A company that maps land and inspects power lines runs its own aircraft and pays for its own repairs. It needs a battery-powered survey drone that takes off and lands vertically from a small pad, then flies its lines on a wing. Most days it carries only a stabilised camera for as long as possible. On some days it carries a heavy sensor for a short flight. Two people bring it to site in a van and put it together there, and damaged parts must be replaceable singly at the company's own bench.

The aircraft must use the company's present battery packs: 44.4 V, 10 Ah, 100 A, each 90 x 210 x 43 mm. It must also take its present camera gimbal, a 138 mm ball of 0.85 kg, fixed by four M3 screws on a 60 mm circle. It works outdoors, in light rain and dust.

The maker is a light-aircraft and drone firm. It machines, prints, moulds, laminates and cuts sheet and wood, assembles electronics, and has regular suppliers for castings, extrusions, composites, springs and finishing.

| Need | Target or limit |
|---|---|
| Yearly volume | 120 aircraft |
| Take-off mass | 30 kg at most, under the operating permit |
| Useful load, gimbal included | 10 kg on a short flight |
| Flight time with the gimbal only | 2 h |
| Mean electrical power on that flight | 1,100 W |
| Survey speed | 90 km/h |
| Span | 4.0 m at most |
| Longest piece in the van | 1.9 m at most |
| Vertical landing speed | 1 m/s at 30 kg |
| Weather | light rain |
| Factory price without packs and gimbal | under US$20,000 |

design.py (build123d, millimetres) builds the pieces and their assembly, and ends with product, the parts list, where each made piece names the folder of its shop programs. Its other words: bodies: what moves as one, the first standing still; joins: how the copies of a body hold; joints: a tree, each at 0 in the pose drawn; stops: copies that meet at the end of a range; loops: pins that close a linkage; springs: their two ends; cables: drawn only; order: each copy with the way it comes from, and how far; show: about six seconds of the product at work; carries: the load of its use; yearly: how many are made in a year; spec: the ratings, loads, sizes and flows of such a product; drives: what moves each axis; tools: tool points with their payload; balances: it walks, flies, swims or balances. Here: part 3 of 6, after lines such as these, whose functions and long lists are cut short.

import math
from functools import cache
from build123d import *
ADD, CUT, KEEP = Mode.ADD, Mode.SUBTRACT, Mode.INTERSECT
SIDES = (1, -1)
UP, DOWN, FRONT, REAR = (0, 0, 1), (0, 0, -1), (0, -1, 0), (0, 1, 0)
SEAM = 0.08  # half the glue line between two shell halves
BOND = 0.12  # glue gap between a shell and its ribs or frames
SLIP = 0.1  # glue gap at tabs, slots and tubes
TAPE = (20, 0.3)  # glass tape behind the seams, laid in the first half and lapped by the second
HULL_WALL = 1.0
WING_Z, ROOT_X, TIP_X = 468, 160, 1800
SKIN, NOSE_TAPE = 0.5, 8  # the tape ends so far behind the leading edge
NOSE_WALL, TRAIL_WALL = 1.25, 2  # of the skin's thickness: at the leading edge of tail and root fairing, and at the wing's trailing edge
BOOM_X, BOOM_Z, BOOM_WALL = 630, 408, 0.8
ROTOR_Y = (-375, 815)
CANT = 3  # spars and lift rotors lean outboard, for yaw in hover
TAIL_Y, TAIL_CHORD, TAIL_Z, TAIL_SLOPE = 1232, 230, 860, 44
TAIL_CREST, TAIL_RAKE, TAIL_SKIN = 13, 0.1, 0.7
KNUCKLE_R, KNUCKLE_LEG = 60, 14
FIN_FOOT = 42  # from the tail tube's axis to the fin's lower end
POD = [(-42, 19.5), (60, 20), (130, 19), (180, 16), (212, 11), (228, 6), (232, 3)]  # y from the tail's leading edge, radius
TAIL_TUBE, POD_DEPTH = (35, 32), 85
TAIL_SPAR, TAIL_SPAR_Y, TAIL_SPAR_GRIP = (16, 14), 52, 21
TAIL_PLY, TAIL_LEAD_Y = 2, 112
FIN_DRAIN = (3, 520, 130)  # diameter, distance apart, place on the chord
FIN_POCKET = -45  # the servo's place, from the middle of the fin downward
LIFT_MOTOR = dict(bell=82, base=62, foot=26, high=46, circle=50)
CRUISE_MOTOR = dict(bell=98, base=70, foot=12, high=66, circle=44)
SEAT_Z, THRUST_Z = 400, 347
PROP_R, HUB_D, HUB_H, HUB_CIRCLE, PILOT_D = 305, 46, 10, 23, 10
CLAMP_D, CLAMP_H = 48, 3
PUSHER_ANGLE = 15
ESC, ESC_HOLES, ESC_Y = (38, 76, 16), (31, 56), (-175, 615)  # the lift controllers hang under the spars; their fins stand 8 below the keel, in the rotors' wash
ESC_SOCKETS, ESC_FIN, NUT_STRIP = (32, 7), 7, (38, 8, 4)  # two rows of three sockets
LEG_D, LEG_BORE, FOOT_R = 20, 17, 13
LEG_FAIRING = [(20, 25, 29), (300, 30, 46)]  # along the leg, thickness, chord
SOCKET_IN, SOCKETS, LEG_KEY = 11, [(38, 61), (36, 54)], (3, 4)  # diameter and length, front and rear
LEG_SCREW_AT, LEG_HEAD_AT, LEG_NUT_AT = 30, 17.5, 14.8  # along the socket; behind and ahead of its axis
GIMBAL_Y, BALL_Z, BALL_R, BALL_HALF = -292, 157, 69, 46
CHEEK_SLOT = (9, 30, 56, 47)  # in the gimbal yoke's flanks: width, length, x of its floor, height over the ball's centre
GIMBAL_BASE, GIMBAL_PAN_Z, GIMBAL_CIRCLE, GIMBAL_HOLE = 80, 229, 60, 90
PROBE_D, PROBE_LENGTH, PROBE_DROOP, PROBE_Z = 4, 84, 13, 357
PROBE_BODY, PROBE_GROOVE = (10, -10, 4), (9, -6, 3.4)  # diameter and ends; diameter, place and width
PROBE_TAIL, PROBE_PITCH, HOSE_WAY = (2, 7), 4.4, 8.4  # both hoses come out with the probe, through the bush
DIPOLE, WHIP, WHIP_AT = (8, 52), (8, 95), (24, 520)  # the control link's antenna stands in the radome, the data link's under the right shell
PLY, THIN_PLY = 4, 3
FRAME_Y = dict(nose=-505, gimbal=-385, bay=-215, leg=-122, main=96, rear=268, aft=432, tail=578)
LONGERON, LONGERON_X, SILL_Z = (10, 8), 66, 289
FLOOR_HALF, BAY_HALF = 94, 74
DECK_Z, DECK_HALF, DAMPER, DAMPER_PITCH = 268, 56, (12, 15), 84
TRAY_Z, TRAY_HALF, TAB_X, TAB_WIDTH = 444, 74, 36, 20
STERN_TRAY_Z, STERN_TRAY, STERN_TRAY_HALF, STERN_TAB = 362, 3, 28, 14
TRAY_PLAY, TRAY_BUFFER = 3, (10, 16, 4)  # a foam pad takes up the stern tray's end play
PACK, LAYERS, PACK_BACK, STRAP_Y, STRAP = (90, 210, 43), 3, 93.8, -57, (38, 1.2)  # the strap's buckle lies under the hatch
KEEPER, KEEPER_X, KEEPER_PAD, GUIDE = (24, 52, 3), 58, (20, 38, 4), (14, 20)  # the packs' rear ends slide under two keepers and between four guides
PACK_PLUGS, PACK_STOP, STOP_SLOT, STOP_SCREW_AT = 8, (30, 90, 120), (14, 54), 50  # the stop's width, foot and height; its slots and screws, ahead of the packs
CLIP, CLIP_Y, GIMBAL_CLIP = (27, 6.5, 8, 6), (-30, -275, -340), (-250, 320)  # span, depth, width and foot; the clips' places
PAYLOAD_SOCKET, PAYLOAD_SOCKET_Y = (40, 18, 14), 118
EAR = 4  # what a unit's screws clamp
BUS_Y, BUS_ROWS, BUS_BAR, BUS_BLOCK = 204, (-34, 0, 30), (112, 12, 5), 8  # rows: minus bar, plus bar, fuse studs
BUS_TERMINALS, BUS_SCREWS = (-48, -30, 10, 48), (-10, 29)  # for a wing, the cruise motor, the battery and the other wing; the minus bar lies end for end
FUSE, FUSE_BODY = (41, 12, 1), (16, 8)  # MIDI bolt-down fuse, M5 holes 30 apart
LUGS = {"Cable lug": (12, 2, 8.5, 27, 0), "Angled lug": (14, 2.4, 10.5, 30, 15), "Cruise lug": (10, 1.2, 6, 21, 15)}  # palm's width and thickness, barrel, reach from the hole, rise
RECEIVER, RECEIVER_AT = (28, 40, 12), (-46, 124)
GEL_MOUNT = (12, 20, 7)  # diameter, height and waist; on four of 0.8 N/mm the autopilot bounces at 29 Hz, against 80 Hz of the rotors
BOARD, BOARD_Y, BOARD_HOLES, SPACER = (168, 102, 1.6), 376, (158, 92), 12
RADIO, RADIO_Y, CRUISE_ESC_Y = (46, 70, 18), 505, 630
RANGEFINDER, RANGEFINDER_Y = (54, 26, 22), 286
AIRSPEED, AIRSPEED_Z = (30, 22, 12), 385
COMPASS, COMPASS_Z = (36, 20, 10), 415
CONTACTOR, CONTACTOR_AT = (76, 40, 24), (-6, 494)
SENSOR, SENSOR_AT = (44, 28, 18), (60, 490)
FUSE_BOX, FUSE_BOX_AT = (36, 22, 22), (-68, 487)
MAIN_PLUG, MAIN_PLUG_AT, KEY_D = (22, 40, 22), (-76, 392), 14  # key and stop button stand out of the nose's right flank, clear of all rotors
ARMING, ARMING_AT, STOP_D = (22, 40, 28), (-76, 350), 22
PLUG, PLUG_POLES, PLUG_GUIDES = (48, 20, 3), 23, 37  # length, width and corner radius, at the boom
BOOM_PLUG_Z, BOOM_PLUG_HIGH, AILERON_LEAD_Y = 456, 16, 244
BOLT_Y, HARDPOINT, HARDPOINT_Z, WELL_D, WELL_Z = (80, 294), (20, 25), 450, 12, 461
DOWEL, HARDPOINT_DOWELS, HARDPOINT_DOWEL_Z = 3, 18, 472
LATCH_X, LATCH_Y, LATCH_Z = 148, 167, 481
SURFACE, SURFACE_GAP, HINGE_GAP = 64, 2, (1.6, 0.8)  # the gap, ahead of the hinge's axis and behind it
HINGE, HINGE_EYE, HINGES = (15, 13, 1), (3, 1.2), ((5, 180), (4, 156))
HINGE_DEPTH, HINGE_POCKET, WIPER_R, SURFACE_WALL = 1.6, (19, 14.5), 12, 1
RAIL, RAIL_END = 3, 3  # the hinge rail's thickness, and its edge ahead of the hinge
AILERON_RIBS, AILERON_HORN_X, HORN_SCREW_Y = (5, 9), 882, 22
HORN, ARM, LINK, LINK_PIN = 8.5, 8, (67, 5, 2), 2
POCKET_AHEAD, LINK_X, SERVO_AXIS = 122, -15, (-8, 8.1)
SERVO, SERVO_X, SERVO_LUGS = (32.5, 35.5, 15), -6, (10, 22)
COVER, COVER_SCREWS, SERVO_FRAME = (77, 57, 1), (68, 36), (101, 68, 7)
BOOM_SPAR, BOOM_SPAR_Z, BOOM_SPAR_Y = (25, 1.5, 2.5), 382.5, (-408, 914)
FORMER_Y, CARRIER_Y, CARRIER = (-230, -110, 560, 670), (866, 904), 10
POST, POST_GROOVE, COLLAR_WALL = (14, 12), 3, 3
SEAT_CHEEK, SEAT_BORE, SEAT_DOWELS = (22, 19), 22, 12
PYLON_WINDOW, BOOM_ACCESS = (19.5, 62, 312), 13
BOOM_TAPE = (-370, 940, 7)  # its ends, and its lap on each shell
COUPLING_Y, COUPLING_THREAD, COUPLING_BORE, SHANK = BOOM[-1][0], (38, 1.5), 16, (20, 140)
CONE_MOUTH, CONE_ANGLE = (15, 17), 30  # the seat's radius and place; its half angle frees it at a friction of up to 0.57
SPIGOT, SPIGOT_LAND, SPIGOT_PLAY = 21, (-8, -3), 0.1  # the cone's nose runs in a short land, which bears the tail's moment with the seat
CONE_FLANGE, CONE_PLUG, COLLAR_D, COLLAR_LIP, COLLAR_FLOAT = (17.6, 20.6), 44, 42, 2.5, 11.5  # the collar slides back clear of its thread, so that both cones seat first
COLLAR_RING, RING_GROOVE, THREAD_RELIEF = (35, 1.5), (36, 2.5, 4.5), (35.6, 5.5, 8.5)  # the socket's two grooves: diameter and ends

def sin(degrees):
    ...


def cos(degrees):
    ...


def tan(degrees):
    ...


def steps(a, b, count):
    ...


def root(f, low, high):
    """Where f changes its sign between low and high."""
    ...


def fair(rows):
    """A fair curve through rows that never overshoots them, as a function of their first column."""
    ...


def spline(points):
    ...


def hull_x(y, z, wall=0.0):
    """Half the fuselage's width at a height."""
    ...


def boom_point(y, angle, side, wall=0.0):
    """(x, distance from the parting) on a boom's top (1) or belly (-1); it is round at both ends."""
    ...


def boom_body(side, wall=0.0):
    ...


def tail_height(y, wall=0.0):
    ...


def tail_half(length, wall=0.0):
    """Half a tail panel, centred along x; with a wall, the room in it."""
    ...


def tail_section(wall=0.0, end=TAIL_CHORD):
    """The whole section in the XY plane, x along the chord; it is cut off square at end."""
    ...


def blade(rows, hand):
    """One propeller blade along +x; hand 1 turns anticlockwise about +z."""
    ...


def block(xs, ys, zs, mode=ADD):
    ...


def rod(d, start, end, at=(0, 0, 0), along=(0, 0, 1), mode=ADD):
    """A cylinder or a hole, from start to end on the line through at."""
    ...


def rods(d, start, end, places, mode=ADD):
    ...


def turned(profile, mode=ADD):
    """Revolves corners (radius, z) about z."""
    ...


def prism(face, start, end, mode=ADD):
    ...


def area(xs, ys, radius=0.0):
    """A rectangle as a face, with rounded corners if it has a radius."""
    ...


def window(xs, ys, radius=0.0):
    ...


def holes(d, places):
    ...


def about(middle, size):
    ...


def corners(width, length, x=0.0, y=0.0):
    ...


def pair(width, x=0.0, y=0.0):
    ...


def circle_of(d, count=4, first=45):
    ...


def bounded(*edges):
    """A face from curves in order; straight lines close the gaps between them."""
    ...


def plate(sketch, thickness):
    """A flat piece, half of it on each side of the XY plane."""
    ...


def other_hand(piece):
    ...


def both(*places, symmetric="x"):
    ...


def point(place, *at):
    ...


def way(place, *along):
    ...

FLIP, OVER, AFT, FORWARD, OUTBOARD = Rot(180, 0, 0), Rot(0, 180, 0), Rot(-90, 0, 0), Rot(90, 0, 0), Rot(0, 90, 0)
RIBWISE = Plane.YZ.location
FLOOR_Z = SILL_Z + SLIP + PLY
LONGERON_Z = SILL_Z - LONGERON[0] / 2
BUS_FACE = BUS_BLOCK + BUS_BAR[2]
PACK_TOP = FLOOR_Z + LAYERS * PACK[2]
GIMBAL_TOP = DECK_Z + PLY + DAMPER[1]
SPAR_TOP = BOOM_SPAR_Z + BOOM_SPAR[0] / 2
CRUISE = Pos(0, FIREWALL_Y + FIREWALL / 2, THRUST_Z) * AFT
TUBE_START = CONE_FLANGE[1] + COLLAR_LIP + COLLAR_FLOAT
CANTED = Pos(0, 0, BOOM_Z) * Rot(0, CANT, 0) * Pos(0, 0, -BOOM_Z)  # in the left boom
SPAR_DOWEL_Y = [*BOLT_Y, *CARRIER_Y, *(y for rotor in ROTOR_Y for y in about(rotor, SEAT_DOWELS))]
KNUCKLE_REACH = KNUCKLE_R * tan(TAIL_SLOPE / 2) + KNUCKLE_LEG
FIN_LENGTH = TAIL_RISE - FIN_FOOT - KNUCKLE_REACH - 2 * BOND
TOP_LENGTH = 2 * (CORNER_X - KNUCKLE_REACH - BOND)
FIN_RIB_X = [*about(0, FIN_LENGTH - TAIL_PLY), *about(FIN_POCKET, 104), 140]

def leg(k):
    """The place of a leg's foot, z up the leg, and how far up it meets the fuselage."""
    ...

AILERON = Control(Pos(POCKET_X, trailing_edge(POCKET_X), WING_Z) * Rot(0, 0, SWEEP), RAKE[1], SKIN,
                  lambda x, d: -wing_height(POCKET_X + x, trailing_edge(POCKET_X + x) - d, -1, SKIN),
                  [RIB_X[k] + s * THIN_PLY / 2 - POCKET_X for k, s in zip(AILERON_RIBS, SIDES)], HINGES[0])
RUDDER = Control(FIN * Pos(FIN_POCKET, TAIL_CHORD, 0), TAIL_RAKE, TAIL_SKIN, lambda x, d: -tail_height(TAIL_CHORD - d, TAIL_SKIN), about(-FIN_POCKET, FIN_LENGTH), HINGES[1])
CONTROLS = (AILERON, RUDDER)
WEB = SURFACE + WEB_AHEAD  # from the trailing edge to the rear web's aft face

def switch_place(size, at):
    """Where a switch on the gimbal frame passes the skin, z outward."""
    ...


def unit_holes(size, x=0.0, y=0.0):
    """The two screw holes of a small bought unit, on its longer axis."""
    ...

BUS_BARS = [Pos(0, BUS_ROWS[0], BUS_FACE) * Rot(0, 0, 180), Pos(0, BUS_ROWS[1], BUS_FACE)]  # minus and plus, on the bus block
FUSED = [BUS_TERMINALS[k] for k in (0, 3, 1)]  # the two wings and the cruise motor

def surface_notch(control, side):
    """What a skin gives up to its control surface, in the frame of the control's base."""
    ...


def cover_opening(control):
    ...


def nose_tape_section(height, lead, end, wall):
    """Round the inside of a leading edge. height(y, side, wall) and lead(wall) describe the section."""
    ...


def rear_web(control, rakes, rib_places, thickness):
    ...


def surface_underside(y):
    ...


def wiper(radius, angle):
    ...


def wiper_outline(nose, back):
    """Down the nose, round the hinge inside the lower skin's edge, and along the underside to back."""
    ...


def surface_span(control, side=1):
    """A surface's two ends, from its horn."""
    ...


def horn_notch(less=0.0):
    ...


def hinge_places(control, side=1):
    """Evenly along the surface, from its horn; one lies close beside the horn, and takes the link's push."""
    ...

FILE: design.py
def make_hinge_block():
    """Bonded into a surface's pocket, it shuts the hinge's leaf in and closes the wiper."""
    (width, back), nose = HINGE_POCKET, (HINGE_EYE[0] / 2 + 0.4, -HINGE[2] / 2 - SLIP)
    with BuildPart() as filler:
        with BuildSketch(Plane.YZ):
            with BuildLine():
                wiper_outline(nose, back)
                Polyline((back, surface_underside(back)), (back, nose[1]), nose)
            make_face()
            Polygon((nose[0] + 0.9, -1.8), (-0.6, -10.6), (3, -10.3), (6.3, -8.7), (back - 3, -8.7), (back - 3, -1.8), align=None, mode=CUT)
        extrude(amount=width / 2, both=True)
        prism(area(about(0, width - 0.3), (-10, back - 0.15), 2.5), -20, 2, KEEP)
    return filler.part


def rail_top(control):
    return HINGE_DEPTH - control.skin - BOND


def rail_edges(control):
    """From the rear web to near the hinge."""
    return root(lambda y: control.ahead(y, rail_top(control) - RAIL) - WEB + SLIP / 2, -30, 0), -RAIL_END


def rail_blank(control):
    (start, end), (front, back) = surface_span(control), rail_edges(control)
    with BuildSketch() as rail:
        Rectangle(end - start - 4, back - front)
    return plate(rail.sketch, RAIL)


def rail_recesses(control):
    """Their places from the rail's middle, their width and their depth."""
    return [x - sum(surface_span(control)) / 2 for x in hinge_places(control)], HINGE[0] + 0.4, rail_top(control) + HINGE[2] / 2 + SLIP


def hinge_rail(control):
    """Bonded to the rear web and under the skin's edge. The hinges' fixed leaves are bonded in its recesses before the skin goes on."""
    places, width, depth = rail_recesses(control)
    with BuildPart() as rail:
        add(rail_blank(control))
        for x in places:
            block(about(x, width), (-20, 20), (RAIL / 2 - depth, RAIL), CUT)
    return rail.part


def make_aileron_rail():
    return hinge_rail(AILERON)


def make_ruddervator_rail():
    return hinge_rail(RUDDER)


def make_horn():
    seat = HINGE_DEPTH - SURFACE_WALL
    with BuildPart() as horn:
        with BuildSketch(Plane.YZ):
            with BuildLine():
                Polyline((-3.2, -HORN), (HINGE_GAP[1], seat), (30, seat), (30, surface_underside(30)), (9, surface_underside(9)), wiper(WIPER_R, 32), (0, -HORN - 3.2))
                RadiusArc((0, -HORN - 3.2), (-3.2, -HORN), 3.2)
            make_face()
        extrude(amount=5, both=True)
        prism(horn_notch(0.3), -20, 2, KEEP)
        block(about(0, LINK[2] + 0.5), (-5, 5), (-20, -2.6), CUT)
        rod(LINK_PIN + 0.1, -5, 5, (0, 0, -HORN), (1, 0, 0), CUT)
        rod(1.7, -7, 1, (0, HORN_SCREW_Y, 0), mode=CUT)
    return horn.part


def make_link():
    length, width, thickness = LINK
    with BuildSketch() as link:
        with Locations((length / 2, 0)):
            SlotCenterToCenter(length, width)
        holes(LINK_PIN + 0.03, [(0, 0), (length, 0)])
    return plate(link.sketch, thickness)


def servo_lugs():
    return [(SERVO_LUGS[0], s * SERVO_LUGS[1]) for s in SIDES]


def make_left_servo_frame():
    """Bonded inside the lower skin, from rib to rib. The servo hangs from posts on its two beams, and the cover closes it."""
    (width, length, beam), seat, opening = SERVO_FRAME, SERVO_AXIS[1] + 1.2, COVER[1] - 4
    with BuildPart() as frame:
        prism(area(about(0, width), about(0, length), 5), 0, beam)
        block(about(0, width), about(0, opening), (2, beam), CUT)
        block(about(LINK_X, 6), (0, length), (4.5, beam), CUT)
        rods(6, 0, beam, corners(*COVER_SCREWS))
        prism(area(about(0, 60), about(0, opening), 3), 0, beam, CUT)
        for x, y in servo_lugs():
            s = math.copysign(1, y)
            block(about(x, 14), (s * opening / 2, s * length / 2), (beam, seat + 6))
            block(about(x, 14), (s * (SERVO[1] / 2 + 0.3), s * length / 2), (seat, seat + 6))
        rods(1.7, 0, 16, corners(*COVER_SCREWS) + servo_lugs(), CUT)
    return frame.part


def make_right_servo_frame():
    return other_hand(make_left_servo_frame())


def make_servo_cover():
    with BuildSketch() as cover:
        RectangleRounded(*COVER[:2], 4)
        holes(2.5, corners(*COVER_SCREWS))
    return plate(cover.sketch, COVER[2])


# ---------------------------------------------------------------- booms

def boom_openings(side):
    """Both booms have the same shells, so the openings leave room for either cant."""
    if side > 0:
        half, front, back = PYLON_WINDOW
        return [area((-half, half), (front, back), 6), *(Face(Wire.make_circle(LIFT_MOTOR["base"] / 2 + 1.5, Plane((0, y, 0)))) for y in ROTOR_Y)]
    screws = [(x, y + v) for y in ROTOR_Y for x, v in circle_of(LIFT_MOTOR["circle"])]  # for the driver; they also vent and drain the boom
    return [*(area(about(0, ESC[0] + 14), about(y, ESC[1] + 3), 4) for y in ESC_Y), *(Face(Wire.make_circle(BOOM_ACCESS / 2, Plane((x, y, 0)))) for x, y in screws)]


def boom_shell(side):
    with BuildPart() as shell:
        add(boom_body(side))
        add(boom_body(side, BOOM_WALL), mode=CUT)
        for face in boom_openings(side):
            prism(face, -70, 70, CUT)
    return shell.part


def boom_flank(y, h, wall):
    """Half a boom's width, h above its parting or below it."""
    side = 1 if h > 0 else -1
    return boom_point(y, root(lambda a: boom_point(y, a, side, wall)[1] - max(abs(h), SEAM), 0, 90), side, wall)[0]


@cache
def make_left_boom_tape():
    start, end, lap = BOOM_TAPE
    sections = [bounded(*(spline([(boom_flank(y, h, BOOM_WALL + BOND + depth), y, h) for h in steps(-lap, lap, 4)[::first]]) for depth, first in ((0, 1), (TAPE[1], -1)))) for y in steps(start, end, 60)]
    with BuildPart() as tape:
        loft(sections)
    return tape.part


def make_right_boom_tape():
    return other_hand(make_left_boom_tape())


def make_boom_top():
    return boom_shell(1)


def make_boom_belly():
    return boom_shell(-1)


def spar_section(grow=0.0, z=0.0):
    side, _, radius = BOOM_SPAR
    return area(about(0, side + 2 * grow), about(z, side + 2 * grow), radius + grow)


def canted(face, axis):
    """A face in the left boom's cross section, leaning with the spar about the boom's axis, which lies so far above the origin."""
    return Pos(0, axis) * Rot(0, 0, -CANT) * Pos(0, -axis) * face


def spar_dowel(at=(0, 0, 0), along=(1, 0, 0)):
    """The hole for a dowel through a fitting and the spar."""
    rod(DOWEL + SLIP, -20, 20, at, along, CUT)

def make_boom_former():
    top, belly = ([(x, side * h) for x, h in (boom_point(FORMER_Y[0], a, side, BOOM_WALL + BOND) for a in steps(-90, 90, 14))] for side in SIDES)
    with BuildSketch() as former:
        add(bounded(spline(top), spline(belly[::-1])))
        add(area(about(0, 2 * boom_flank(FORMER_Y[0], BOOM_TAPE[2], BOOM_WALL + 2 * BOND + TAPE[1])), (-60, 60)), mode=KEEP)
        add(canted(spar_section(SLIP, BOOM_SPAR_Z - BOOM_Z), 0), mode=CUT)
        window((-26, 26), (-7, 9), 5)
    return plate(former.sketch, THIN_PLY)


def make_motor_seat():
    """z = 0 is the motor's face. Two cheeks straddle the spar, and two dowels through them carry the thrust."""
    flange, gap = SEAT_Z - SPAR_TOP - SLIP, BOOM_SPAR[0] + 2 * SLIP
    with BuildPart() as seat:
        rod(LIFT_MOTOR["base"] - 1, -flange, 0)
        for s in SIDES:
            block((s * gap / 2, s * (gap / 2 + COLLAR_WALL)), about(0, SEAT_CHEEK[0]), (-flange - SEAT_CHEEK[1], -flange))
        rods(4.5, -flange, 0, circle_of(LIFT_MOTOR["circle"]), CUT)
        rod(SEAT_BORE, -flange, 0, mode=CUT)
        for y in about(0, SEAT_DOWELS):
            spar_dowel((0, y, BOOM_SPAR_Z - SEAT_Z))
    return seat.part


def post_outline():
    half, top = BOOM_SPAR[0] / 2 + SLIP + COLLAR_WALL, HARDPOINT_Z + POST_GROOVE - BOOM_SPAR_Z
    with BuildSketch() as outline:
        add(canted(area((-half, half), (-half, half + 2), 5), BOOM_Z - BOOM_SPAR_Z))
        add(area(about(0, POST[0]), (half, top)))
        fillet([v for v in outline.vertices() if abs(abs(v.X) - POST[0] / 2) < 0.01 and v.Y < top - 1], 2.6)
        add(canted(spar_section(SLIP), BOOM_Z - BOOM_SPAR_Z), mode=CUT)
    return outline.sketch


POST_DOWEL = Pos(0, BOOM_Z - BOOM_SPAR_Z) * Rot(0, 0, -CANT) * Pos(0, BOOM_SPAR_Z - BOOM_Z) * OUTBOARD


def make_boom_post():
    top = HARDPOINT_Z + POST_GROOVE - BOOM_SPAR_Z
    with BuildPart() as post:
        extrude(post_outline(), POST[1] / 2, dir=(0, 0, 1), both=True)
        rod(6, top - 15, top, along=(0, 1, 0), mode=CUT)  # M6
        rod(5, top - 18, top, along=(0, 1, 0), mode=CUT)
        spar_dowel(POST_DOWEL.position, way(POST_DOWEL, *UP))
    return post.part


def make_plug_stand():
    """It carries the boom's plug, which mates as the boom goes up to the wing and stays mated while the two screws are in."""
    (length, width, _), floor, half = PLUG, BOOM_PLUG_Z - BOOM_PLUG_HIGH, BOOM_SPAR[0] / 2 + 2
    with BuildPart() as stand:
        with BuildSketch(Plane.XZ):
            add(canted(area((-half, half), (SPAR_TOP - 8, SPAR_TOP + 2)), BOOM_Z))
            for s in SIDES:
                add(area((s * width / 2, s * (width / 2 + 1.8)), (SPAR_TOP, floor)))
            add(canted(spar_section(SLIP, BOOM_SPAR_Z), BOOM_Z), mode=CUT)
        extrude(amount=12, both=True)
        prism(area(about(0, width + 3.6), about(0, length + 3.6), 4), floor - 2, floor + 7)
        prism(area(about(0, width + 0.25), about(0, length + 0.25), 3), floor, floor + 7, CUT)
        prism(area(about(0, width - 4), about(0, length - 6), 3), floor - 2, floor, CUT)
    return stand.part


def carrier_outline():
    half, rise = BOOM_SPAR[0] / 2 + SLIP + COLLAR_WALL, BOOM_Z - BOOM_SPAR_Z
    with BuildSketch() as outline:
        add(area((-half, half), (-half, rise + SHANK[0] / 2 + 3.5)))
        fillet(outline.vertices().group_by(Axis.Y)[-1], 14)
        fillet(outline.vertices().group_by(Axis.Y)[0], 5)
        add(spar_section(SLIP), mode=CUT)
        holes(SHANK[0] + SLIP, [(0, rise)])
    return outline.sketch


def make_tail_carrier():
    with BuildPart() as carrier:
        extrude(carrier_outline(), CARRIER / 2, dir=(0, 0, 1), both=True)
        spar_dowel()
    return carrier.part


def on_cone(r):
    """The corner where the seat has this radius."""
    return r, CONE_MOUTH[1] + (r - CONE_MOUTH[0]) / tan(CONE_ANGLE)


def groove_corners(diameter, start, end, before, after):
    return [(before, start), (diameter / 2, start), (diameter / 2, end), (after, end)]


def socket_profiles():
    """Outside and inside of the coupling's socket, from the shank's end to the mouth. The thread is M38 x 1.5."""
    shank, thread, land, mouth = SHANK[0] / 2, COUPLING_THREAD[0] / 2, COUPLING_THREAD[0] / 2 + 0.1, CONE_MOUTH[1]
    outside = [(shank - 0.5, -SHANK[1]), (shank, -SHANK[1] + 0.5), (shank, -28), (13, -11), (land - 0.8, -4), (land, RING_GROOVE[1] - 0.5), *groove_corners(*RING_GROOVE, land, land), *groove_corners(*THREAD_RELIEF, land, thread), (thread, mouth - 1), (thread - 1, mouth)]
    bore, (start, end) = SPIGOT / 2, SPIGOT_LAND
    return outside, [(COUPLING_BORE / 2, -SHANK[1]), (COUPLING_BORE / 2, start - 2), (bore, start - 2), (bore, end), (bore + 0.5, end + 1.5), on_cone(bore + 0.5), CONE_MOUTH]


def cone_profiles():
    (front, back), plug, nose, flange = CONE_FLANGE, TAIL_TUBE[1] / 2 - 0.05, SPIGOT_LAND[0] + 1, COUPLING_THREAD[0] / 2 - 1
    end, spigot, base = TUBE_START + CONE_PLUG, (SPIGOT - SPIGOT_PLAY) / 2, CONE_MOUTH[0] + (front - CONE_MOUTH[1]) * tan(CONE_ANGLE)
    outside = [(spigot - 0.6, nose), (spigot, nose + 1), on_cone(spigot), (base, front), (flange, front), (flange, back), (plug, back), (plug, end - 1), (plug - 0.6, end)]
    return outside, [(COUPLING_BORE / 2, nose), (COUPLING_BORE / 2, back + 1), (plug - 1.45, back + 1), (plug - 1.45, end)]


def collar_profiles():
    """Its plain bore squeezes the socket's O-ring by a fifth, which keeps it from shaking loose."""
    r, thread, lip, end = COLLAR_D / 2, COUPLING_THREAD[0] / 2, CONE_FLANGE[1], CONE_FLANGE[1] + COLLAR_LIP
    seal, neck, start = RING_GROOVE[0] / 2 + 0.8 * COLLAR_RING[1], TAIL_TUBE[1] / 2 + 0.15, THREAD_RELIEF[1] + 1
    outside = [(r - 0.4, 0.5), (r, 0.9), (r, end - 1), (r - 1, end)]
    return outside, [(seal + 0.5, 0.5), (seal, 1.7), (seal, start), (thread, start), (thread, lip - 4), (thread + 0.2, lip - 4), (thread + 0.2, lip), (neck, lip), (neck, end)]


def bush(outside, inside):
    with BuildPart() as piece:
        turned([*outside, *inside[::-1]])
    return piece.part


def make_coupling_socket():
    return bush(*socket_profiles())


def make_coupling_cone():
    return bush(*cone_profiles())


def make_coupling_collar():
    return bush(*collar_profiles())


def make_propeller_clamp():
    with BuildSketch() as clamp:
        Circle(CLAMP_D / 2)
        holes(PILOT_D + 0.3, [(0, 0)])
        holes(3.4, circle_of(HUB_CIRCLE))
    return plate(clamp.sketch, CLAMP_H)


# ---------------------------------------------------------------- tail

def fin_end(side):
    """Where a fin's outer (1) or inner (-1) skin ends, from the leading edge."""
    return TAIL_CHORD + surface_notch(RUDDER, side).bounding_box().min.Y


def fin_opening(hand):
    return Pos(hand * FIN_POCKET, TAIL_CHORD) * cover_opening(RUDDER)


def fin_drains():
    return pair(FIN_DRAIN[1], 0, FIN_DRAIN[2])


def tail_skin(length, end=TAIL_CHORD + 1, opening=None):
    with BuildPart() as skin:
        add(tail_half(length))
        add(tail_half(length + 2, TAIL_SKIN), mode=CUT)
        block(about(0, length + 4), (end, TAIL_CHORD + 9), (-9, 20), CUT)
        if opening:
            prism(opening, 0, 20, CUT)
            rods(FIN_DRAIN[0], 0, 20, fin_drains(), CUT)
    return skin.part


def make_fin_outer_skin():
    return tail_skin(FIN_LENGTH, fin_end(1))


def make_left_fin_inner_skin():
    return tail_skin(FIN_LENGTH, fin_end(-1), fin_opening(-1))


def make_right_fin_inner_skin():
    return tail_skin(FIN_LENGTH, fin_end(-1), fin_opening(1))


def make_tailplane_skin():
    return tail_skin(TOP_LENGTH)


def tail_tape(length):
    section = nose_tape_section(lambda y, side, wall: tail_height(y, wall), lambda wall: NOSE_WALL * wall, NOSE_TAPE, TAIL_SKIN)
    with BuildPart() as tape:
        extrude(Plane.YZ * section, length / 2, both=True)
    return tape.part


def tail_rib(end, tab):
    with BuildSketch() as rib:
        add(tail_section(TAIL_SKIN + BOND, end))
        window((0, NOSE_TAPE + 0.5), (-20, 20))
        holes(TAIL_SPAR[0] + 2 * SLIP, [(TAIL_SPAR_Y, 0)])
        window((TAIL_SPAR_Y + 18, TAIL_LEAD_Y + 14), (-5.5, 5.5), 5)
        if tab:
            add(area((end - 1, end + TAIL_PLY), about(0, 6)))
    return plate(rib.sketch, TAIL_PLY)


def make_fin_rib():
    return tail_rib(TAIL_CHORD - WEB - TAIL_PLY - SLIP, True)


def make_tailplane_rib():
    return tail_rib(TAIL_CHORD - 20, False)


def make_fin_web():
    return rear_web(RUDDER, (TAIL_RAKE, TAIL_RAKE), [x - FIN_POCKET for x in FIN_RIB_X], TAIL_PLY)


def tail_cells():
    """The hollows of a printed tail piece, ahead of its spar and behind it."""
    room = tail_section(1, TAIL_CHORD - 16)
    return [room & area(ys, (-20, 20)) for ys in ((0, TAIL_SPAR_Y - 11), (TAIL_SPAR_Y + 11, TAIL_CHORD))]


def make_knuckle():
    """About the corner where a fin meets the tailplane, with both legs sloping down."""
    half = TAIL_SLOPE / 2
    bend = Axis((0, 0, -KNUCKLE_R / cos(half)), (0, 1, 0))
    ends = [Rot(0, s * half, 0) * Pos(s * (KNUCKLE_REACH - KNUCKLE_LEG), 0, 0) for s in SIDES]
    with BuildPart() as knuckle:
        for face, mode in ((tail_section(), ADD), *((cell, CUT) for cell in tail_cells())):
            revolve(ends[1] * RIBWISE * face, bend, TAIL_SLOPE, mode=mode)
            for s, end in zip(SIDES, ends):
                extrude(end * RIBWISE * face, KNUCKLE_LEG, dir=way(end, s, 0, 0), mode=mode)
        for s, end in zip(SIDES, ends):
            rod(TAIL_SPAR[0] + 0.25, KNUCKLE_LEG - TAIL_SPAR_GRIP - 1, KNUCKLE_LEG, point(end, 0, TAIL_SPAR_Y, 0), way(end, s, 0, 0), CUT)
    return knuckle.part


def make_tail_pod():
    """On the tail tube's axis, with the foot of a fin toward -x."""
    radius = fair(POD)

    def spindle(start, end, wall):
        outline = spline([(radius(y)[0] - wall, y) for y in steps(start, end, 12)])
        return bounded(outline, Edge.make_line((0, end), (0, start)))
    with BuildPart() as pod:
        revolve(spindle(POD[0][0], POD[-1][0], 0), Axis.Y)
        loft([Plane.YZ.offset(-x) * tail_section().transform_geometry(Matrix([[1, 0, 0, 0], [0, k, 0, 0], [0, 0, 1, 0]])) for x, k in ((0, 1.3), (18, 1.1), (30, 1.02), (FIN_FOOT, 1))])
        revolve(spindle(POD_DEPTH + 2, POD[-1][0] - 14, 1.2), Axis.Y, mode=CUT)
        rod(TAIL_TUBE[0] + 0.25, POD[0][0] - 1, POD_DEPTH, along=(0, 1, 0), mode=CUT)
        rod(TAIL_TUBE[1] - 4, POD_DEPTH - 1, POD_DEPTH + 3, along=(0, 1, 0), mode=CUT)
        for cell in tail_cells():
            extrude(Plane.YZ.offset(-FIN_FOOT) * cell, TAIL_SPAR_GRIP, dir=(1, 0, 0), mode=CUT)
        extrude(Plane.YZ.offset(-FIN_FOOT) * area(about(TAIL_LEAD_Y + 4, 48), (-6, 6), 5), FIN_FOOT, dir=(1, 0, 0), mode=CUT)
        rod(TAIL_SPAR[0] + 0.25, -FIN_FOOT, -FIN_FOOT + TAIL_SPAR_GRIP + 1, (0, TAIL_SPAR_Y, 0), (1, 0, 0), CUT)
    return pod.part


# ---------------------------------------------------------------- bought pieces

def tube(size, length):
    with BuildPart() as stock:
        turned([(size[0] / 2, 0), (size[0] / 2, length), (size[1] / 2, length), (size[1] / 2, 0)])
    return stock.part


def make_boom_spar():
    with BuildPart() as spar:
        prism(spar_section(), 0, BOOM_SPAR_Y[1] - BOOM_SPAR_Y[0])
        prism(spar_section(-BOOM_SPAR[1]), 0, BOOM_SPAR_Y[1] - BOOM_SPAR_Y[0], CUT)
        for y in SPAR_DOWEL_Y:
            spar_dowel((0, 0, y - BOOM_SPAR_Y[0]))
    return spar.part


def screw(kind, d, length):
    head, high = {"ISO4762": ({3: 5.5, 4: 7, 6: 10}.get(d), d), "ISO7380": (1.9 * d, 0.55 * d), "TAPPING": (1.9 * d, 0.83 * d), "DIN653": (4 * d, 2.5)}[kind]
    crown = [(head / 2, 0.9 * high), (0.45 * head, high)] if kind in ("ISO4762", "DIN653") else [(head / 2, 0.2 * high), (0.4 * head, 0.65 * high), (0.24 * head, high)]
    tip = [(0.1 * d, -length), (d / 2, 0.8 * d - length)] if kind == "TAPPING" else [(0.38 * d, -length), (d / 2, 0.12 * d - length)]
    with BuildPart() as fastener:
        turned([(0, -length), *tip, (d / 2, 0), (head / 2, 0), *crown, (0, high)])
        if kind == "TAPPING":
            for size in ((0.5 * head, 0.2 * d), (0.2 * d, 0.5 * head)):
                block(about(0, size[0]), about(0, size[1]), (0.45 * high, high), CUT)
        elif kind != "DIN653":
            with BuildSketch(Plane.XY.offset(0.45 * high)):
                RegularPolygon((0.42 if kind == "ISO4762" else 0.32) * d, 6, major_radius=False)
            extrude(amount=high, mode=CUT)
    return fastener.part


def make_fuse_stud():
    with BuildPart() as stud:
        with BuildSketch():
            RegularPolygon(4, 6, major_radius=False)
        extrude(amount=3.5)
        turned([(0, -10), (1.9, -10), (2.5, -9.4), (2.5, 0), (0, 0)])
    return stud.part


def nut(d, flats, high, collar=0.0):
    with BuildPart() as hexagon:
        with BuildSketch():
            RegularPolygon(flats / 2, 6, major_radius=False)
        extrude(amount=high)
        if collar:
            rod(0.9 * flats, high, high + collar)
        rod(d, 0, high + collar, mode=CUT)
    return hexagon.part


def dowel(d, length):
    with BuildPart() as pin:
        turned([(0, 0), (0.4 * d, 0), (d / 2, 0.1 * d), (d / 2, length - 0.1 * d), (0.4 * d, length), (0, length)])
    return pin.part


def make_insert():
    with BuildPart() as insert:
        turned([(1.5, -4), (2, -4), (2, 0), (1.5, 0)])
    return insert.part


def make_spacer():
    return nut(3, 5.5, SPACER)


def make_damper():
    d, high = DAMPER
    with BuildPart() as damper:
        turned([(0, 6.5), (1.5, 6.5), (1.5, 0), (d / 2, 0), (d / 2, 2), (d / 2 - 1.5, high / 2), (d / 2, high - 2), (d / 2, high), (1.5, high), (1.5, high - 6.5), (0, high - 6.5)])
    return damper.part


def make_gel_mount():
    d, high, waist = GEL_MOUNT
    with BuildPart() as mount:
        turned([(0, 5.5), (1.5, 5.5), (1.5, 0), (d / 2, 0), (d / 2, 1.5), (waist / 2, 5), (waist / 2, high - 5), (d / 2, high - 1.5), (d / 2, high), (1.5, high), (1.5, high - 5.5), (0, high - 5.5)])
    return mount.part


def hinge_leaf(side):
    """The fixed leaf (-1) has the outer eyes and the pin, which draws out along the hinge's gap; the moving leaf (1) has the middle eye."""
    (width, reach, thick), (eye, pin) = HINGE, HINGE_EYE
    spans = [about(0, width / 2 - 0.1)] if side > 0 else [(s * width / 4, s * width / 2) for s in SIDES]
    with BuildPart() as leaf:
        block(about(0, width), (side * (eye / 2 + 0.2), side * reach), about(0, thick))
        for xs in spans:
            block(xs, (0, side * eye), about(0, thick))
            rod(eye, *xs, along=(1, 0, 0))
        rod(pin + 0.04 * (side > 0), *about(0, width + 2), along=(1, 0, 0), mode=CUT if side > 0 else ADD)
        rods(2, -thick, thick, corners(width / 2, reach / 3, 0, side * 0.6 * reach), CUT)  # the glue keys in these
    return leaf.part


def make_set_screw():
    with BuildPart() as grub:
        turned([(0, -6), (1, -6), (1.5, -5.5), (1.5, 0), (0, 0)])
        with BuildSketch():
            RegularPolygon(0.75, 6, major_radius=False)
        extrude(amount=-2, mode=CUT)
    return grub.part


def make_clevis_pin():
    with BuildPart() as pin:
        turned([(0, -0.8), (1.75, -0.8), (1.75, 0), (1, 0), (1, 8.1), (0.75, 8.1), (0.75, 8.55), (1, 8.55), (1, 9.1), (0.8, 9.3), (0, 9.3)])
    return pin.part


def make_clip():
    with BuildPart() as clip:
        turned([(0.75, 0), (2, 0), (2, 0.4), (0.75, 0.4)])
        block((0, 2), about(0, 1.28), (0, 0.4), CUT)
    return clip.part


def make_collar_ring():
    with BuildPart() as ring:
        Torus((RING_GROOVE[0] + COLLAR_RING[1]) / 2, COLLAR_RING[1] / 2)
    return ring.part


def leg_length(k):
    return leg(k)[1] + SOCKET_IN + SOCKETS[k][1] - 4


def leg_tube(k):
    with BuildPart() as strut:
        add(tube((LEG_D, LEG_BORE), leg_length(k)))
        rod(4.5, -12, 12, (0, 0, leg(k)[1] + SOCKET_IN + LEG_SCREW_AT), (0, 1, 0), CUT)
        block(about(0, LEG_KEY[0] + 0.4), about(0, LEG_D), (leg_length(k) - LEG_KEY[1] - 0.3, leg_length(k)), CUT)
    return strut.part


def make_foot():
    with BuildPart() as foot:
        Sphere(FOOT_R)
        rod(2 * FOOT_R - 1, 0, LEG_FAIRING[0][0] - 0.3)
        rod(LEG_D, 0, 30, mode=CUT)
    return foot.part


PROBE_TAILS, PROBE_END = pair(PROBE_PITCH), PROBE_BODY[1] - PROBE_TAIL[1]  # for the total and the static pressure


def make_probe():
    """The nose's mouth and the holes in the flank each have a bore and a tail of their own."""
    (total, _), (static, _) = pair(2.2)
    (d, back, front), (floor, middle, width) = PROBE_BODY, PROBE_GROOVE
    with BuildPart() as probe:
        turned([(0, back), (d / 2 - 0.4, back), (d / 2, back + 0.4), *groove_corners(floor, *about(middle, width), d / 2, d / 2), (d / 2, front), (3.5, front + 2), (PROBE_D / 2, front + 22),
                (PROBE_D / 2, PROBE_LENGTH - 4), (1.1, PROBE_LENGTH), (0.8, PROBE_LENGTH), (0.8, PROBE_LENGTH - 12), (0, PROBE_LENGTH - 12)])
        rods(PROBE_TAIL[0], PROBE_END, back, PROBE_TAILS)
        rods(1.2, PROBE_END, -3, PROBE_TAILS, CUT)
        rods(2.6, -3, 0, pair(3.4), CUT)
        rod(1, 0, PROBE_LENGTH - 8, (total, 0, 0), mode=CUT)
        rod(1, 0, PROBE_LENGTH - 24, (static, 0, 0), mode=CUT)
        for z in (26, 30):
            rod(0.6, -3, 3, (static, 0, PROBE_LENGTH - z), (0, 1, 0), CUT)
    return probe.part


def motor_levels(size):
    """Of the stator stack: its radius, bottom and top."""
    return size["bell"] / 2 - 5, size["foot"] + 2.5, size["high"] - 9.5 - (size["bell"] - 82) / 4


def motor_stator(size):
    """Base, bearing tube and the toothed stack of an outrunner."""
    r, bottom, top = motor_levels(size)
    with BuildPart() as stator:
        turned([(10, 6), (12, 6), (12, 0), (size["base"] / 2, 0), (size["base"] / 2, size["foot"] - 2), (size["base"] / 2 - 2, size["foot"] - 2), (size["base"] / 2 - 2, 9), (15, 9),
                (15, bottom), (r - 13, bottom), (r - 13, top), (12, top), (12, top - 6), (10, top - 6)])
        with BuildSketch(Plane.XY.offset(bottom)):
            with PolarLocations(r - 7.5, 24):
                Rectangle(13, 3)
            with PolarLocations(r - 1, 24):
                Rectangle(1.6, 7.4)
        extrude(amount=top - bottom)
        rods(4, 0, 8.5, circle_of(size["circle"]), CUT)
    return stator.part


def motor_winding(size):
    r, bottom, top = motor_levels(size)
    with BuildPart() as winding:
        turned([(r - 12.5, bottom - 2), (r - 3, bottom - 2), (r - 3, bottom - 0.8), (r - 12.5, bottom - 0.8)])
        with PolarLocations(r - 7.5, 24):
            with Locations((0, 0, (bottom + top) / 2)):
                Box(9.4, 5.8, top - bottom + 3)
                Box(9.4, 3, top - bottom, mode=CUT)
    return winding.part


def motor_bell(size):
    """The rotor: a domed bell lined with magnets, its shaft and the propeller's pilot."""
    r, bottom, top = motor_levels(size)
    outer, high, dome = size["bell"] / 2, size["high"], size["bell"] / 2 - 15
    with BuildPart() as bell:
        with BuildSketch(Plane.XZ):
            with BuildLine():
                Polyline((dome, high), (PILOT_D / 2, high), (PILOT_D / 2, high + HUB_H + CLAMP_H), (0, high + HUB_H + CLAMP_H), (0, 0.4), (5.98, 0.4), (5.98, top + 0.1), (7.5, top + 0.1), (7.5, top + 1),
                         (17, top + 1), (19, top + 3), (r - 0.5, top + 3), (r + 2.5, top), (r + 2.5, size["foot"]), (outer, size["foot"]), (outer, top - 1))
                TangentArc((outer, top - 1), (outer - 4, top + 6), tangent=(0, 1))
                Line((outer - 4, top + 6), (dome, high))
            make_face()
        revolve(axis=Axis.Z)
        with BuildSketch(Plane.XY.offset(bottom)):
            with PolarLocations(r + 1.7, 28):
                Rectangle(2.2, 6.6)
        extrude(amount=top - bottom)
        rods(3, high - 7.5, high, circle_of(HUB_CIRCLE), CUT)
    return bell.part


def propeller(rows, hand):
    with BuildPart() as prop:
        rod(HUB_D, *about(0, HUB_H))
        with PolarLocations(0, 2):
            add(blade(rows, hand))
        rod(PILOT_D + 0.05, -9, 9, mode=CUT)
        rods(3.2, -9, 9, circle_of(HUB_CIRCLE), CUT)
    return prop.part


def unit(size, screws=None, fins=0, sockets=0, wells=False):
    """A bought electronic unit on z = 0, with M3 holes underneath, or with wells for screws from its top."""
    width, length, high = size
    with BuildPart() as case:
        prism(area(about(0, width), about(0, length), 2.5), 0, high)
        chamfer(case.edges().group_by(Axis.Z)[-1], 0.8)
        for x in steps(-width / 2, width / 2, fins + 1)[1:-1]:
            block(about(x, 2.4), about(0, length), (high - 5, high), CUT)
        for x in steps(-width / 2, width / 2, sockets + 1)[1:-1]:
            for y in about(0, length - 9):
                block(about(x, 8), about(y, 4), (high - 4, high), CUT)
        rods(3.4 if wells else 3, 0, 7, screws or unit_holes(size), CUT)
        if wells:
            rods(7, EAR, high, screws or unit_holes(size), CUT)
    return case.part


def make_controller():
    """Its base lies on z = 0, and its heat sink is chamfered to the boom's belly. The sockets pass right through."""
    width, length, high = ESC
    with BuildPart() as case:
        prism(area(about(0, width), about(0, length), 2.5), 0, high)
        for s in SIDES:
            with BuildSketch(Plane.XZ):
                Polygon(*[(s * width / 2, EAR + 2), (s * width / 2, high), (s * (width / 2 - 9), high)][::s], align=None)
            extrude(amount=length, both=True, mode=CUT)
        for x in steps(-9, 9, 5):
            block(about(x, 2.2), about(0, length), (high - ESC_FIN, high), CUT)
        rods(3.4, 0, high, corners(*ESC_HOLES), CUT)
        rods(6.4, EAR, high, corners(*ESC_HOLES), CUT)
        rods(4, 0, high, [p for y in (-ESC_SOCKETS[1], 0, ESC_SOCKETS[1]) for p in pair(ESC_SOCKETS[0], 0, y)], CUT)
    return case.part


def switch_reach(size, at):
    """From a switch's middle to the skin's outside."""
    return at[0] - switch_place(size, at).position.X


def make_main_plug():
    reach, middle = switch_reach(MAIN_PLUG, MAIN_PLUG_AT) + 2.5, MAIN_PLUG[2] / 2
    with BuildPart() as switch:
        add(unit(MAIN_PLUG))
        rod(KEY_D, 0, reach, (0, 0, middle), (-1, 0, 0))
        prism(area((-reach - 13, 1 - reach), about(0, KEY_D - 1), 4), *about(middle, 2.5))  # the key
        rod(4, 0, MAIN_PLUG[2], (-reach - 8, 0, 0), mode=CUT)
    return switch.part


def make_arming_button():
    reach, middle = switch_reach(ARMING, ARMING_AT) + 3, (0, 0, ARMING[2] / 2)
    with BuildPart() as button:
        add(unit(ARMING))
        for d, end in ((STOP_D, reach), (STOP_D - 10, reach + 4)):
            rod(d, 0, end, middle, (-1, 0, 0))
        rod(STOP_D, reach + 4, reach + 9, middle, (-1, 0, 0))
        fillet(button.edges().group_by(Axis.X)[0], 3)
    return button.part


def make_rangefinder():
    with BuildPart() as finder:
        add(unit(RANGEFINDER, wells=True))
        rods(14, RANGEFINDER[2], RANGEFINDER[2] + 5, pair(17))
    return finder.part


def make_pack():
    with BuildPart() as pack:
        extrude(Plane.XZ * area(about(0, PACK[0]), (0, PACK[2]), 4), PACK[1] - PACK_PLUGS, dir=(0, -1, 0))
        block((-26, 26), (-PACK[1], PACK_PLUGS + 1 - PACK[1]), (PACK[2] - 26, PACK[2] - 10))  # its two plugs
    return pack.part


def make_strap():
    half, top, (width, thick) = PACK[0] + 0.5, PACK_TOP, STRAP

    def loop(grow):
        right = [(LONGERON_X + 3 + grow / 2, LONGERON_Z - 5 - grow), (FLOOR_HALF + grow, SILL_Z - grow / 2), (FLOOR_HALF + grow, FLOOR_Z), (half + grow, top - 2), (half - 2 + grow / 2, top + grow)]
        return Plane.XZ * Face(Wire.make_polygon([*right, *((-x, z) for x, z in right[::-1])]))
    with BuildPart() as strap:
        extrude(loop(thick), width / 2, dir=(0, 1, 0), both=True)
        extrude(loop(0), width / 2, dir=(0, 1, 0), both=True, mode=CUT)
        block((26, 60), about(0, width + 4), (top + thick / 2, top + 7))  # cam buckle
    return strap.part


def make_keeper_pad():
    """Stuck under a keeper, with its front edge bevelled."""
    width, length, thick = KEEPER_PAD
    with BuildPart() as pad:
        with BuildSketch(Plane.YZ):
            Polygon((-length, 0), (-length, -1), (8 - length, -thick), (0, -thick), (0, 0), align=None)
        extrude(amount=width / 2, both=True)
    return pad.part


def lug_barrel(name):
    """Where a lug's barrel starts, x along it, and its length."""
    _, _, d, reach, rise = LUGS[name]
    return Pos(10, 0, 0.05) * Rot(0, -rise, 0) * Pos(0, 0, d / 2), reach - 10


def make_lug(name):
    (width, thick, d, _, _), (barrel, length) = LUGS[name], lug_barrel(name)
    with BuildPart() as lug:
        rod(width, 0, thick)
        block((0, 11), about(0, width), (0, thick))
        rod(d, 0, length, barrel.position, way(barrel, 1, 0, 0))
        rod(5.3, 0, thick, mode=CUT)
    return lug.part


def make_fuse():
    length, width, thick = FUSE
    with BuildPart() as fuse:
        prism(area(about(0, width), about(0, length), 2), 0, thick)
        block(about(0, width), about(0, FUSE_BODY[0]), (0, FUSE_BODY[1]))
        rods(5.3, 0, thick, [(0, y) for y in about(0, BUS_ROWS[2] - BUS_ROWS[1])], CUT)
    return fuse.part


def connector(size, length, male):
    """Two tapered guide pins, two power contacts and eight small ones; it mates at z = 0 and its body lies above. The socket's insert floats in its frame."""
    pins = [(3.5, 12, 3, pair(PLUG_GUIDES, 0, size[1] / 2 - 6)), (8, 9, 1, pair(PLUG_POLES, 0, -1)), (1.2, 5, 0.8, [p for y in steps(*about(0, size[1] - 8), 3) for p in pair(4, 0, y)])]  # diameter, length, lead-in, places

    def outline(inset):
        return area(about(0, size[0] - 2 * inset), about(0, size[1] - 2 * inset), size[2] - inset)
    with BuildPart() as plug:
        prism(outline(0), 0, length)
        if not male:
            prism(outline(1) - outline(2), 0, length - 2, CUT)
        for d, long, lead, places in pins:
            r = d / 2
            profile = [(0, 0), (r, 0), (r, lead - long), (r - 0.4 * lead, -long), (0, -long)] if male else [(0, 0), (r + 0.5, 0), (r, 0.5), (r, long + 0.5), (0, long + 0.5)]
            for x, y in places:
                revolve(Face(Wire.make_polygon([(x + u, y, z) for u, z in profile])), Axis((x, y, 0), UP), mode=ADD if male else CUT)
    return plug.part


def make_servo_case():
    """About its output axis, in the plane of the link."""
    near, y = SERVO_X - LINK_X, -SERVO_AXIS[0]
    with BuildPart() as case:
        block((near, near + SERVO[0]), about(y, SERVO[1]), about(0, SERVO[2]))
        fillet(case.edges().filter_by(Axis.X), 1.5)
        block(about(SERVO_LUGS[0] - LINK_X, 8), about(y, 2 * SERVO_LUGS[1] + 7), about(0, 2.4))
        rod(11, near - 2, near, along=(1, 0, 0))
        rod(5.05, near - 2, near + 8, along=(1, 0, 0), mode=CUT)
        rods(2.4, -2, 2, [(x - LINK_X, y + v) for x, v in servo_lugs()], CUT)
        block((near + SERVO[0] - 5, near + SERVO[0]), about(y, 8), about(0, 3.2), CUT)  # the socket for its lead
    return case.part


def make_servo_arm():
    near = SERVO_X - LINK_X
    with BuildPart() as arm:
        with BuildSketch(Plane.YZ):
            Circle(4.2)
            with Locations((0, ARM / 2)):
                SlotCenterToCenter(ARM, 5.6, rotation=90)
        extrude(amount=4, both=True)
        rod(5, 4, near + 7.9, along=(1, 0, 0))
        rod(8, 4, near - 2.1, along=(1, 0, 0))
        block(about(0, LINK[2] + 0.3), (-6, 6), (0.5, ARM + 4), CUT)
        rod(LINK_PIN + 0.05, -5, 5, (0, 0, ARM), (1, 0, 0), CUT)
    return arm.part


def make_gimbal_base():
    """The gimbal's three parts are drawn about the ball's centre. The base holds the pan motor and the slip ring."""
    top, bottom = GIMBAL_TOP - BALL_Z, GIMBAL_PAN_Z - BALL_Z
    with BuildPart() as base:
        turned([(0, top), (GIMBAL_BASE / 2, top), (GIMBAL_BASE / 2, bottom + 2), (GIMBAL_BASE / 2 - 2, bottom + 0.1), (25.03, bottom + 0.1), (25.03, bottom + 24), (0, bottom + 24)])
        rods(3, top - 8, top, circle_of(GIMBAL_CIRCLE), CUT)
    return base.part

def make_gimbal_yoke():
    top = GIMBAL_PAN_Z - BALL_Z
    with BuildPart() as yoke:
        with BuildSketch(Plane.XZ):
            with BuildLine():
                ThreePointArc((0, -BALL_R), (BALL_R * cos(45), -BALL_R * sin(45)), (BALL_R, 0))
                Polyline((BALL_R, 0), (BALL_R - 5, top - 22), (BALL_R - 14, top - 10), (GIMBAL_BASE / 2, top), (25, top), (25, top + 23.9), (0, top + 23.9), (0, -BALL_R))
            make_face()
        revolve(axis=Axis.Z)
        block(about(0, 2 * BALL_HALF + 3), (-90, 90), (-90, 0), CUT)
        block(about(0, 2 * BALL_HALF + 3), (-90, 0), (-90, 46), CUT)
        add(Solid.make_sphere(BALL_R + 1) & Solid.make_box(2 * BALL_HALF + 3, 200, 200, Plane((-BALL_HALF - 1.5, -100, -100))), mode=CUT)
        rod(30.05, *about(0, 2 * BALL_HALF + 17), along=(1, 0, 0), mode=CUT)
        width, length, floor, height = CHEEK_SLOT
        for s in SIDES:
            extrude(Plane.YZ.offset(s * floor) * area(about(0, width), about(height, length), width / 2 - 0.1), BALL_R, dir=(s, 0, 0), mode=CUT)
    return yoke.part


LENSES = [(-14, 44), (26, 24)]  # x and diameter of the daylight and the thermal window
LENS_FACE = 56


def make_gimbal_ball():
    with BuildPart() as ball:
        Sphere(BALL_R - 0.5, rotation=(0, 90, 0))
        block(about(0, 2 * BALL_HALF), (-90, 90), (-90, 90), KEEP)
        rod(30, *about(0, 2 * BALL_HALF + 16.8), along=(1, 0, 0))
        for x, d in LENSES:
            rod(d, -90, -LENS_FACE + 2, (x, 0, 0), mode=CUT)
    return ball.part


def disc(d, high):
    with BuildPart() as round_piece:
        rod(d, 0, high)
    return round_piece.part


def make_radio_antenna():
    """A nut outside the belly draws its flange against the shell."""
    with BuildPart() as antenna:
        turned([(0, -14), (4, -14), (4, -3), (8, -3), (8, 0), (WHIP[0] / 2, 0), (WHIP[0] / 2, 20), (2.5, WHIP[1] - 1), (1.5, WHIP[1]), (0, WHIP[1])])
    return antenna.part


def make_tray_buffer():
    with BuildPart() as pad:
        prism(area(about(0, TRAY_BUFFER[0]), about(0, TRAY_BUFFER[1])), 0, TRAY_BUFFER[2])
    return pad.part


# ---------------------------------------------------------------- where the copies stand

def at(places, *offsets):
    return [p * (Pos(*o) if isinstance(o, tuple) else o) for p in places for o in offsets]


def under(places, holes_at, depth):
    """Screws that go up through a plate into what stands on it."""
    return at(places, *(Pos(x, y, -depth) * FLIP for x, y in holes_at))


def on_booms(*places):
    return [Pos(s * BOOM_X, 0, 0) * p for s in SIDES for p in places]


def on_spars(*places):
    """Likewise, leaning with the spars."""
    return [spar * p for spar in both(Pos(BOOM_X, 0, 0) * CANTED) for p in places]


def on_frame(name, x, z):
    """A place on a frame's front face."""
    return Pos(x, FRAME_Y[name] - PLY / 2, z) * FORWARD


def on_controls(place, symmetric="x"):
    """Left aileron, right aileron, left ruddervator, right ruddervator."""
    return [p for control in CONTROLS for p in both(place(control), symmetric=symmetric)]


def web_place(control, thickness):
    return control.base * Pos(0, -WEB - thickness / 2, 0) * FORWARD


def rail_place(control):
    return control.hinge * Pos(sum(surface_span(control)) / 2, sum(rail_edges(control)) / 2, rail_top(control) - RAIL / 2)


def clip_place(y, z, upright=True):
    """On the left shell's inside, z inward; the clip's feet lie above and below, or fore and aft."""
    def chord(dy, dz):
        return [Vector(hull_x(y + s * dy, z + s * dz, HULL_WALL + BOND * (1 if upright else 2)), y + s * dy, z + s * dz) for s in SIDES]
    reach = CLIP[0] / 2 + CLIP[3]
    (a, b), (c, d) = (chord(0, reach), chord(2, 0)) if upright else (chord(reach, 0), chord(0, -2))
    return Plane((a + b) / 2, a - b, (a - b).cross(c - d)).location


def hung(x, y, depth=0.0):
    """A place under the avionics tray, z downward."""
    return Pos(x, y, TRAY_Z - depth) * OVER


def pack_place(side, level):
    return Pos(side * (PACK[0] + 0.5) / 2, PACK_BACK, FLOOR_Z + level * PACK[2])


HOME = Pos(0, 0, 0)
WING = Pos(0, 0, WING_Z)
LIFT = on_spars(*(Pos(0, y, SEAT_Z) * Rot(0, 0, 90) for y in ROTOR_Y))
ROTORS = [*LIFT, CRUISE * Rot(0, 0, PUSHER_ANGLE)]
HUBS = [p * Pos(0, 0, size["high"] + HUB_H / 2) for p, size in zip(ROTORS, [LIFT_MOTOR] * 4 + [CRUISE_MOTOR])]
ROTOR_NAMES = ["front left rotor", "rear left rotor", "front right rotor", "rear right rotor", "pusher"]
TURNS = [-1, 1, 1, -1, -1]  # about each motor's axis; diagonal pairs turn alike, and so that the cant adds to their drag's moment
LATCHES = [Pos(s * LATCH_X, LATCH_Y, LATCH_Z) * Rot(0, 0, 90 - 90 * s) for s in SIDES]
GIMBAL = Pos(0, GIMBAL_Y, BALL_Z)
LIFT_ESCS = on_spars(*(Pos(0, y, BOOM_SPAR_Z - BOOM_SPAR[0] / 2) * OVER for y in ESC_Y))
BUS = hung(0, BUS_Y)
BARS = [BUS * bar for bar in BUS_BARS]
MINUS, PLUS = (at([bar], *((x, 0, 0) for x in BUS_TERMINALS)) for bar in BARS)
STUDS = at([BUS], *((x, BUS_ROWS[2], BUS_FACE) for x in FUSED))
FUSES = at(STUDS, (0, (BUS_ROWS[1] - BUS_ROWS[2]) / 2, 0))
OUTLETS = at(STUDS, (0, 0, FUSE[2]))
LUG_PLACES = {  # minus before plus
    "Cable lug": [MINUS[3], MINUS[0] * Rot(0, 0, 180), OUTLETS[0] * Rot(0, 0, 180), OUTLETS[1]],
    "Angled lug": [MINUS[2] * Rot(0, 0, 90), PLUS[2] * Rot(0, 0, -90)],
    "Cruise lug": [MINUS[1] * Rot(0, 0, -90), OUTLETS[2] * Rot(0, 0, 135)],
}
WING_PALMS, MAIN_PALMS, CRUISE_PALMS = (at(places, (0, 0, LUGS[name][1])) for name, places in LUG_PLACES.items())
UNDER_SCREWS = [*WING_PALMS[:2], *MAIN_PALMS, CRUISE_PALMS[0], *at(OUTLETS, (0, BUS_ROWS[1] - BUS_ROWS[2], 0))]
UNDER_NUTS = [*WING_PALMS[2:], CRUISE_PALMS[1]]
UNITS = {  # size, its place on what carries it, and the thickness of that
    "Radio": (RADIO, Pos(0, RADIO_Y, STERN_TRAY_Z + STERN_TRAY), STERN_TRAY),
    "Contactor": (CONTACTOR, on_frame("leg", *CONTACTOR_AT), PLY),
    "Current sensor": (SENSOR, on_frame("leg", *SENSOR_AT), PLY),
    "Fuse box": (FUSE_BOX, on_frame("leg", *FUSE_BOX_AT), PLY),
    "Main plug": (MAIN_PLUG, on_frame("gimbal", *MAIN_PLUG_AT), PLY),
    "Arming button": (ARMING, on_frame("gimbal", *ARMING_AT), PLY),
    "Payload socket": (PAYLOAD_SOCKET, Pos(0, PAYLOAD_SOCKET_Y, FLOOR_Z), PLY),
}
RAISED = {  # likewise, but on spacers, so that their screws face a hatch
    "Control receiver": (RECEIVER, hung(*RECEIVER_AT), THIN_PLY),
    "Rangefinder": (RANGEFINDER, Pos(0, RANGEFINDER_Y, FLOOR_Z - PLY) * FLIP, PLY),
    "Airspeed sensor": (AIRSPEED, Pos(0, FRAME_Y["nose"] + PLY / 2, AIRSPEED_Z) * AFT, PLY),
    "Compass": (COMPASS, Pos(0, FRAME_Y["nose"] + PLY / 2, COMPASS_Z) * AFT, PLY),
}
UNIT_SPACERS = {name: at([place], *unit_holes(size)) for name, (size, place, _) in RAISED.items()}
GIMBAL_DAMPERS = at([Pos(0, GIMBAL_Y, DECK_Z + PLY)], *corners(DAMPER_PITCH, DAMPER_PITCH))
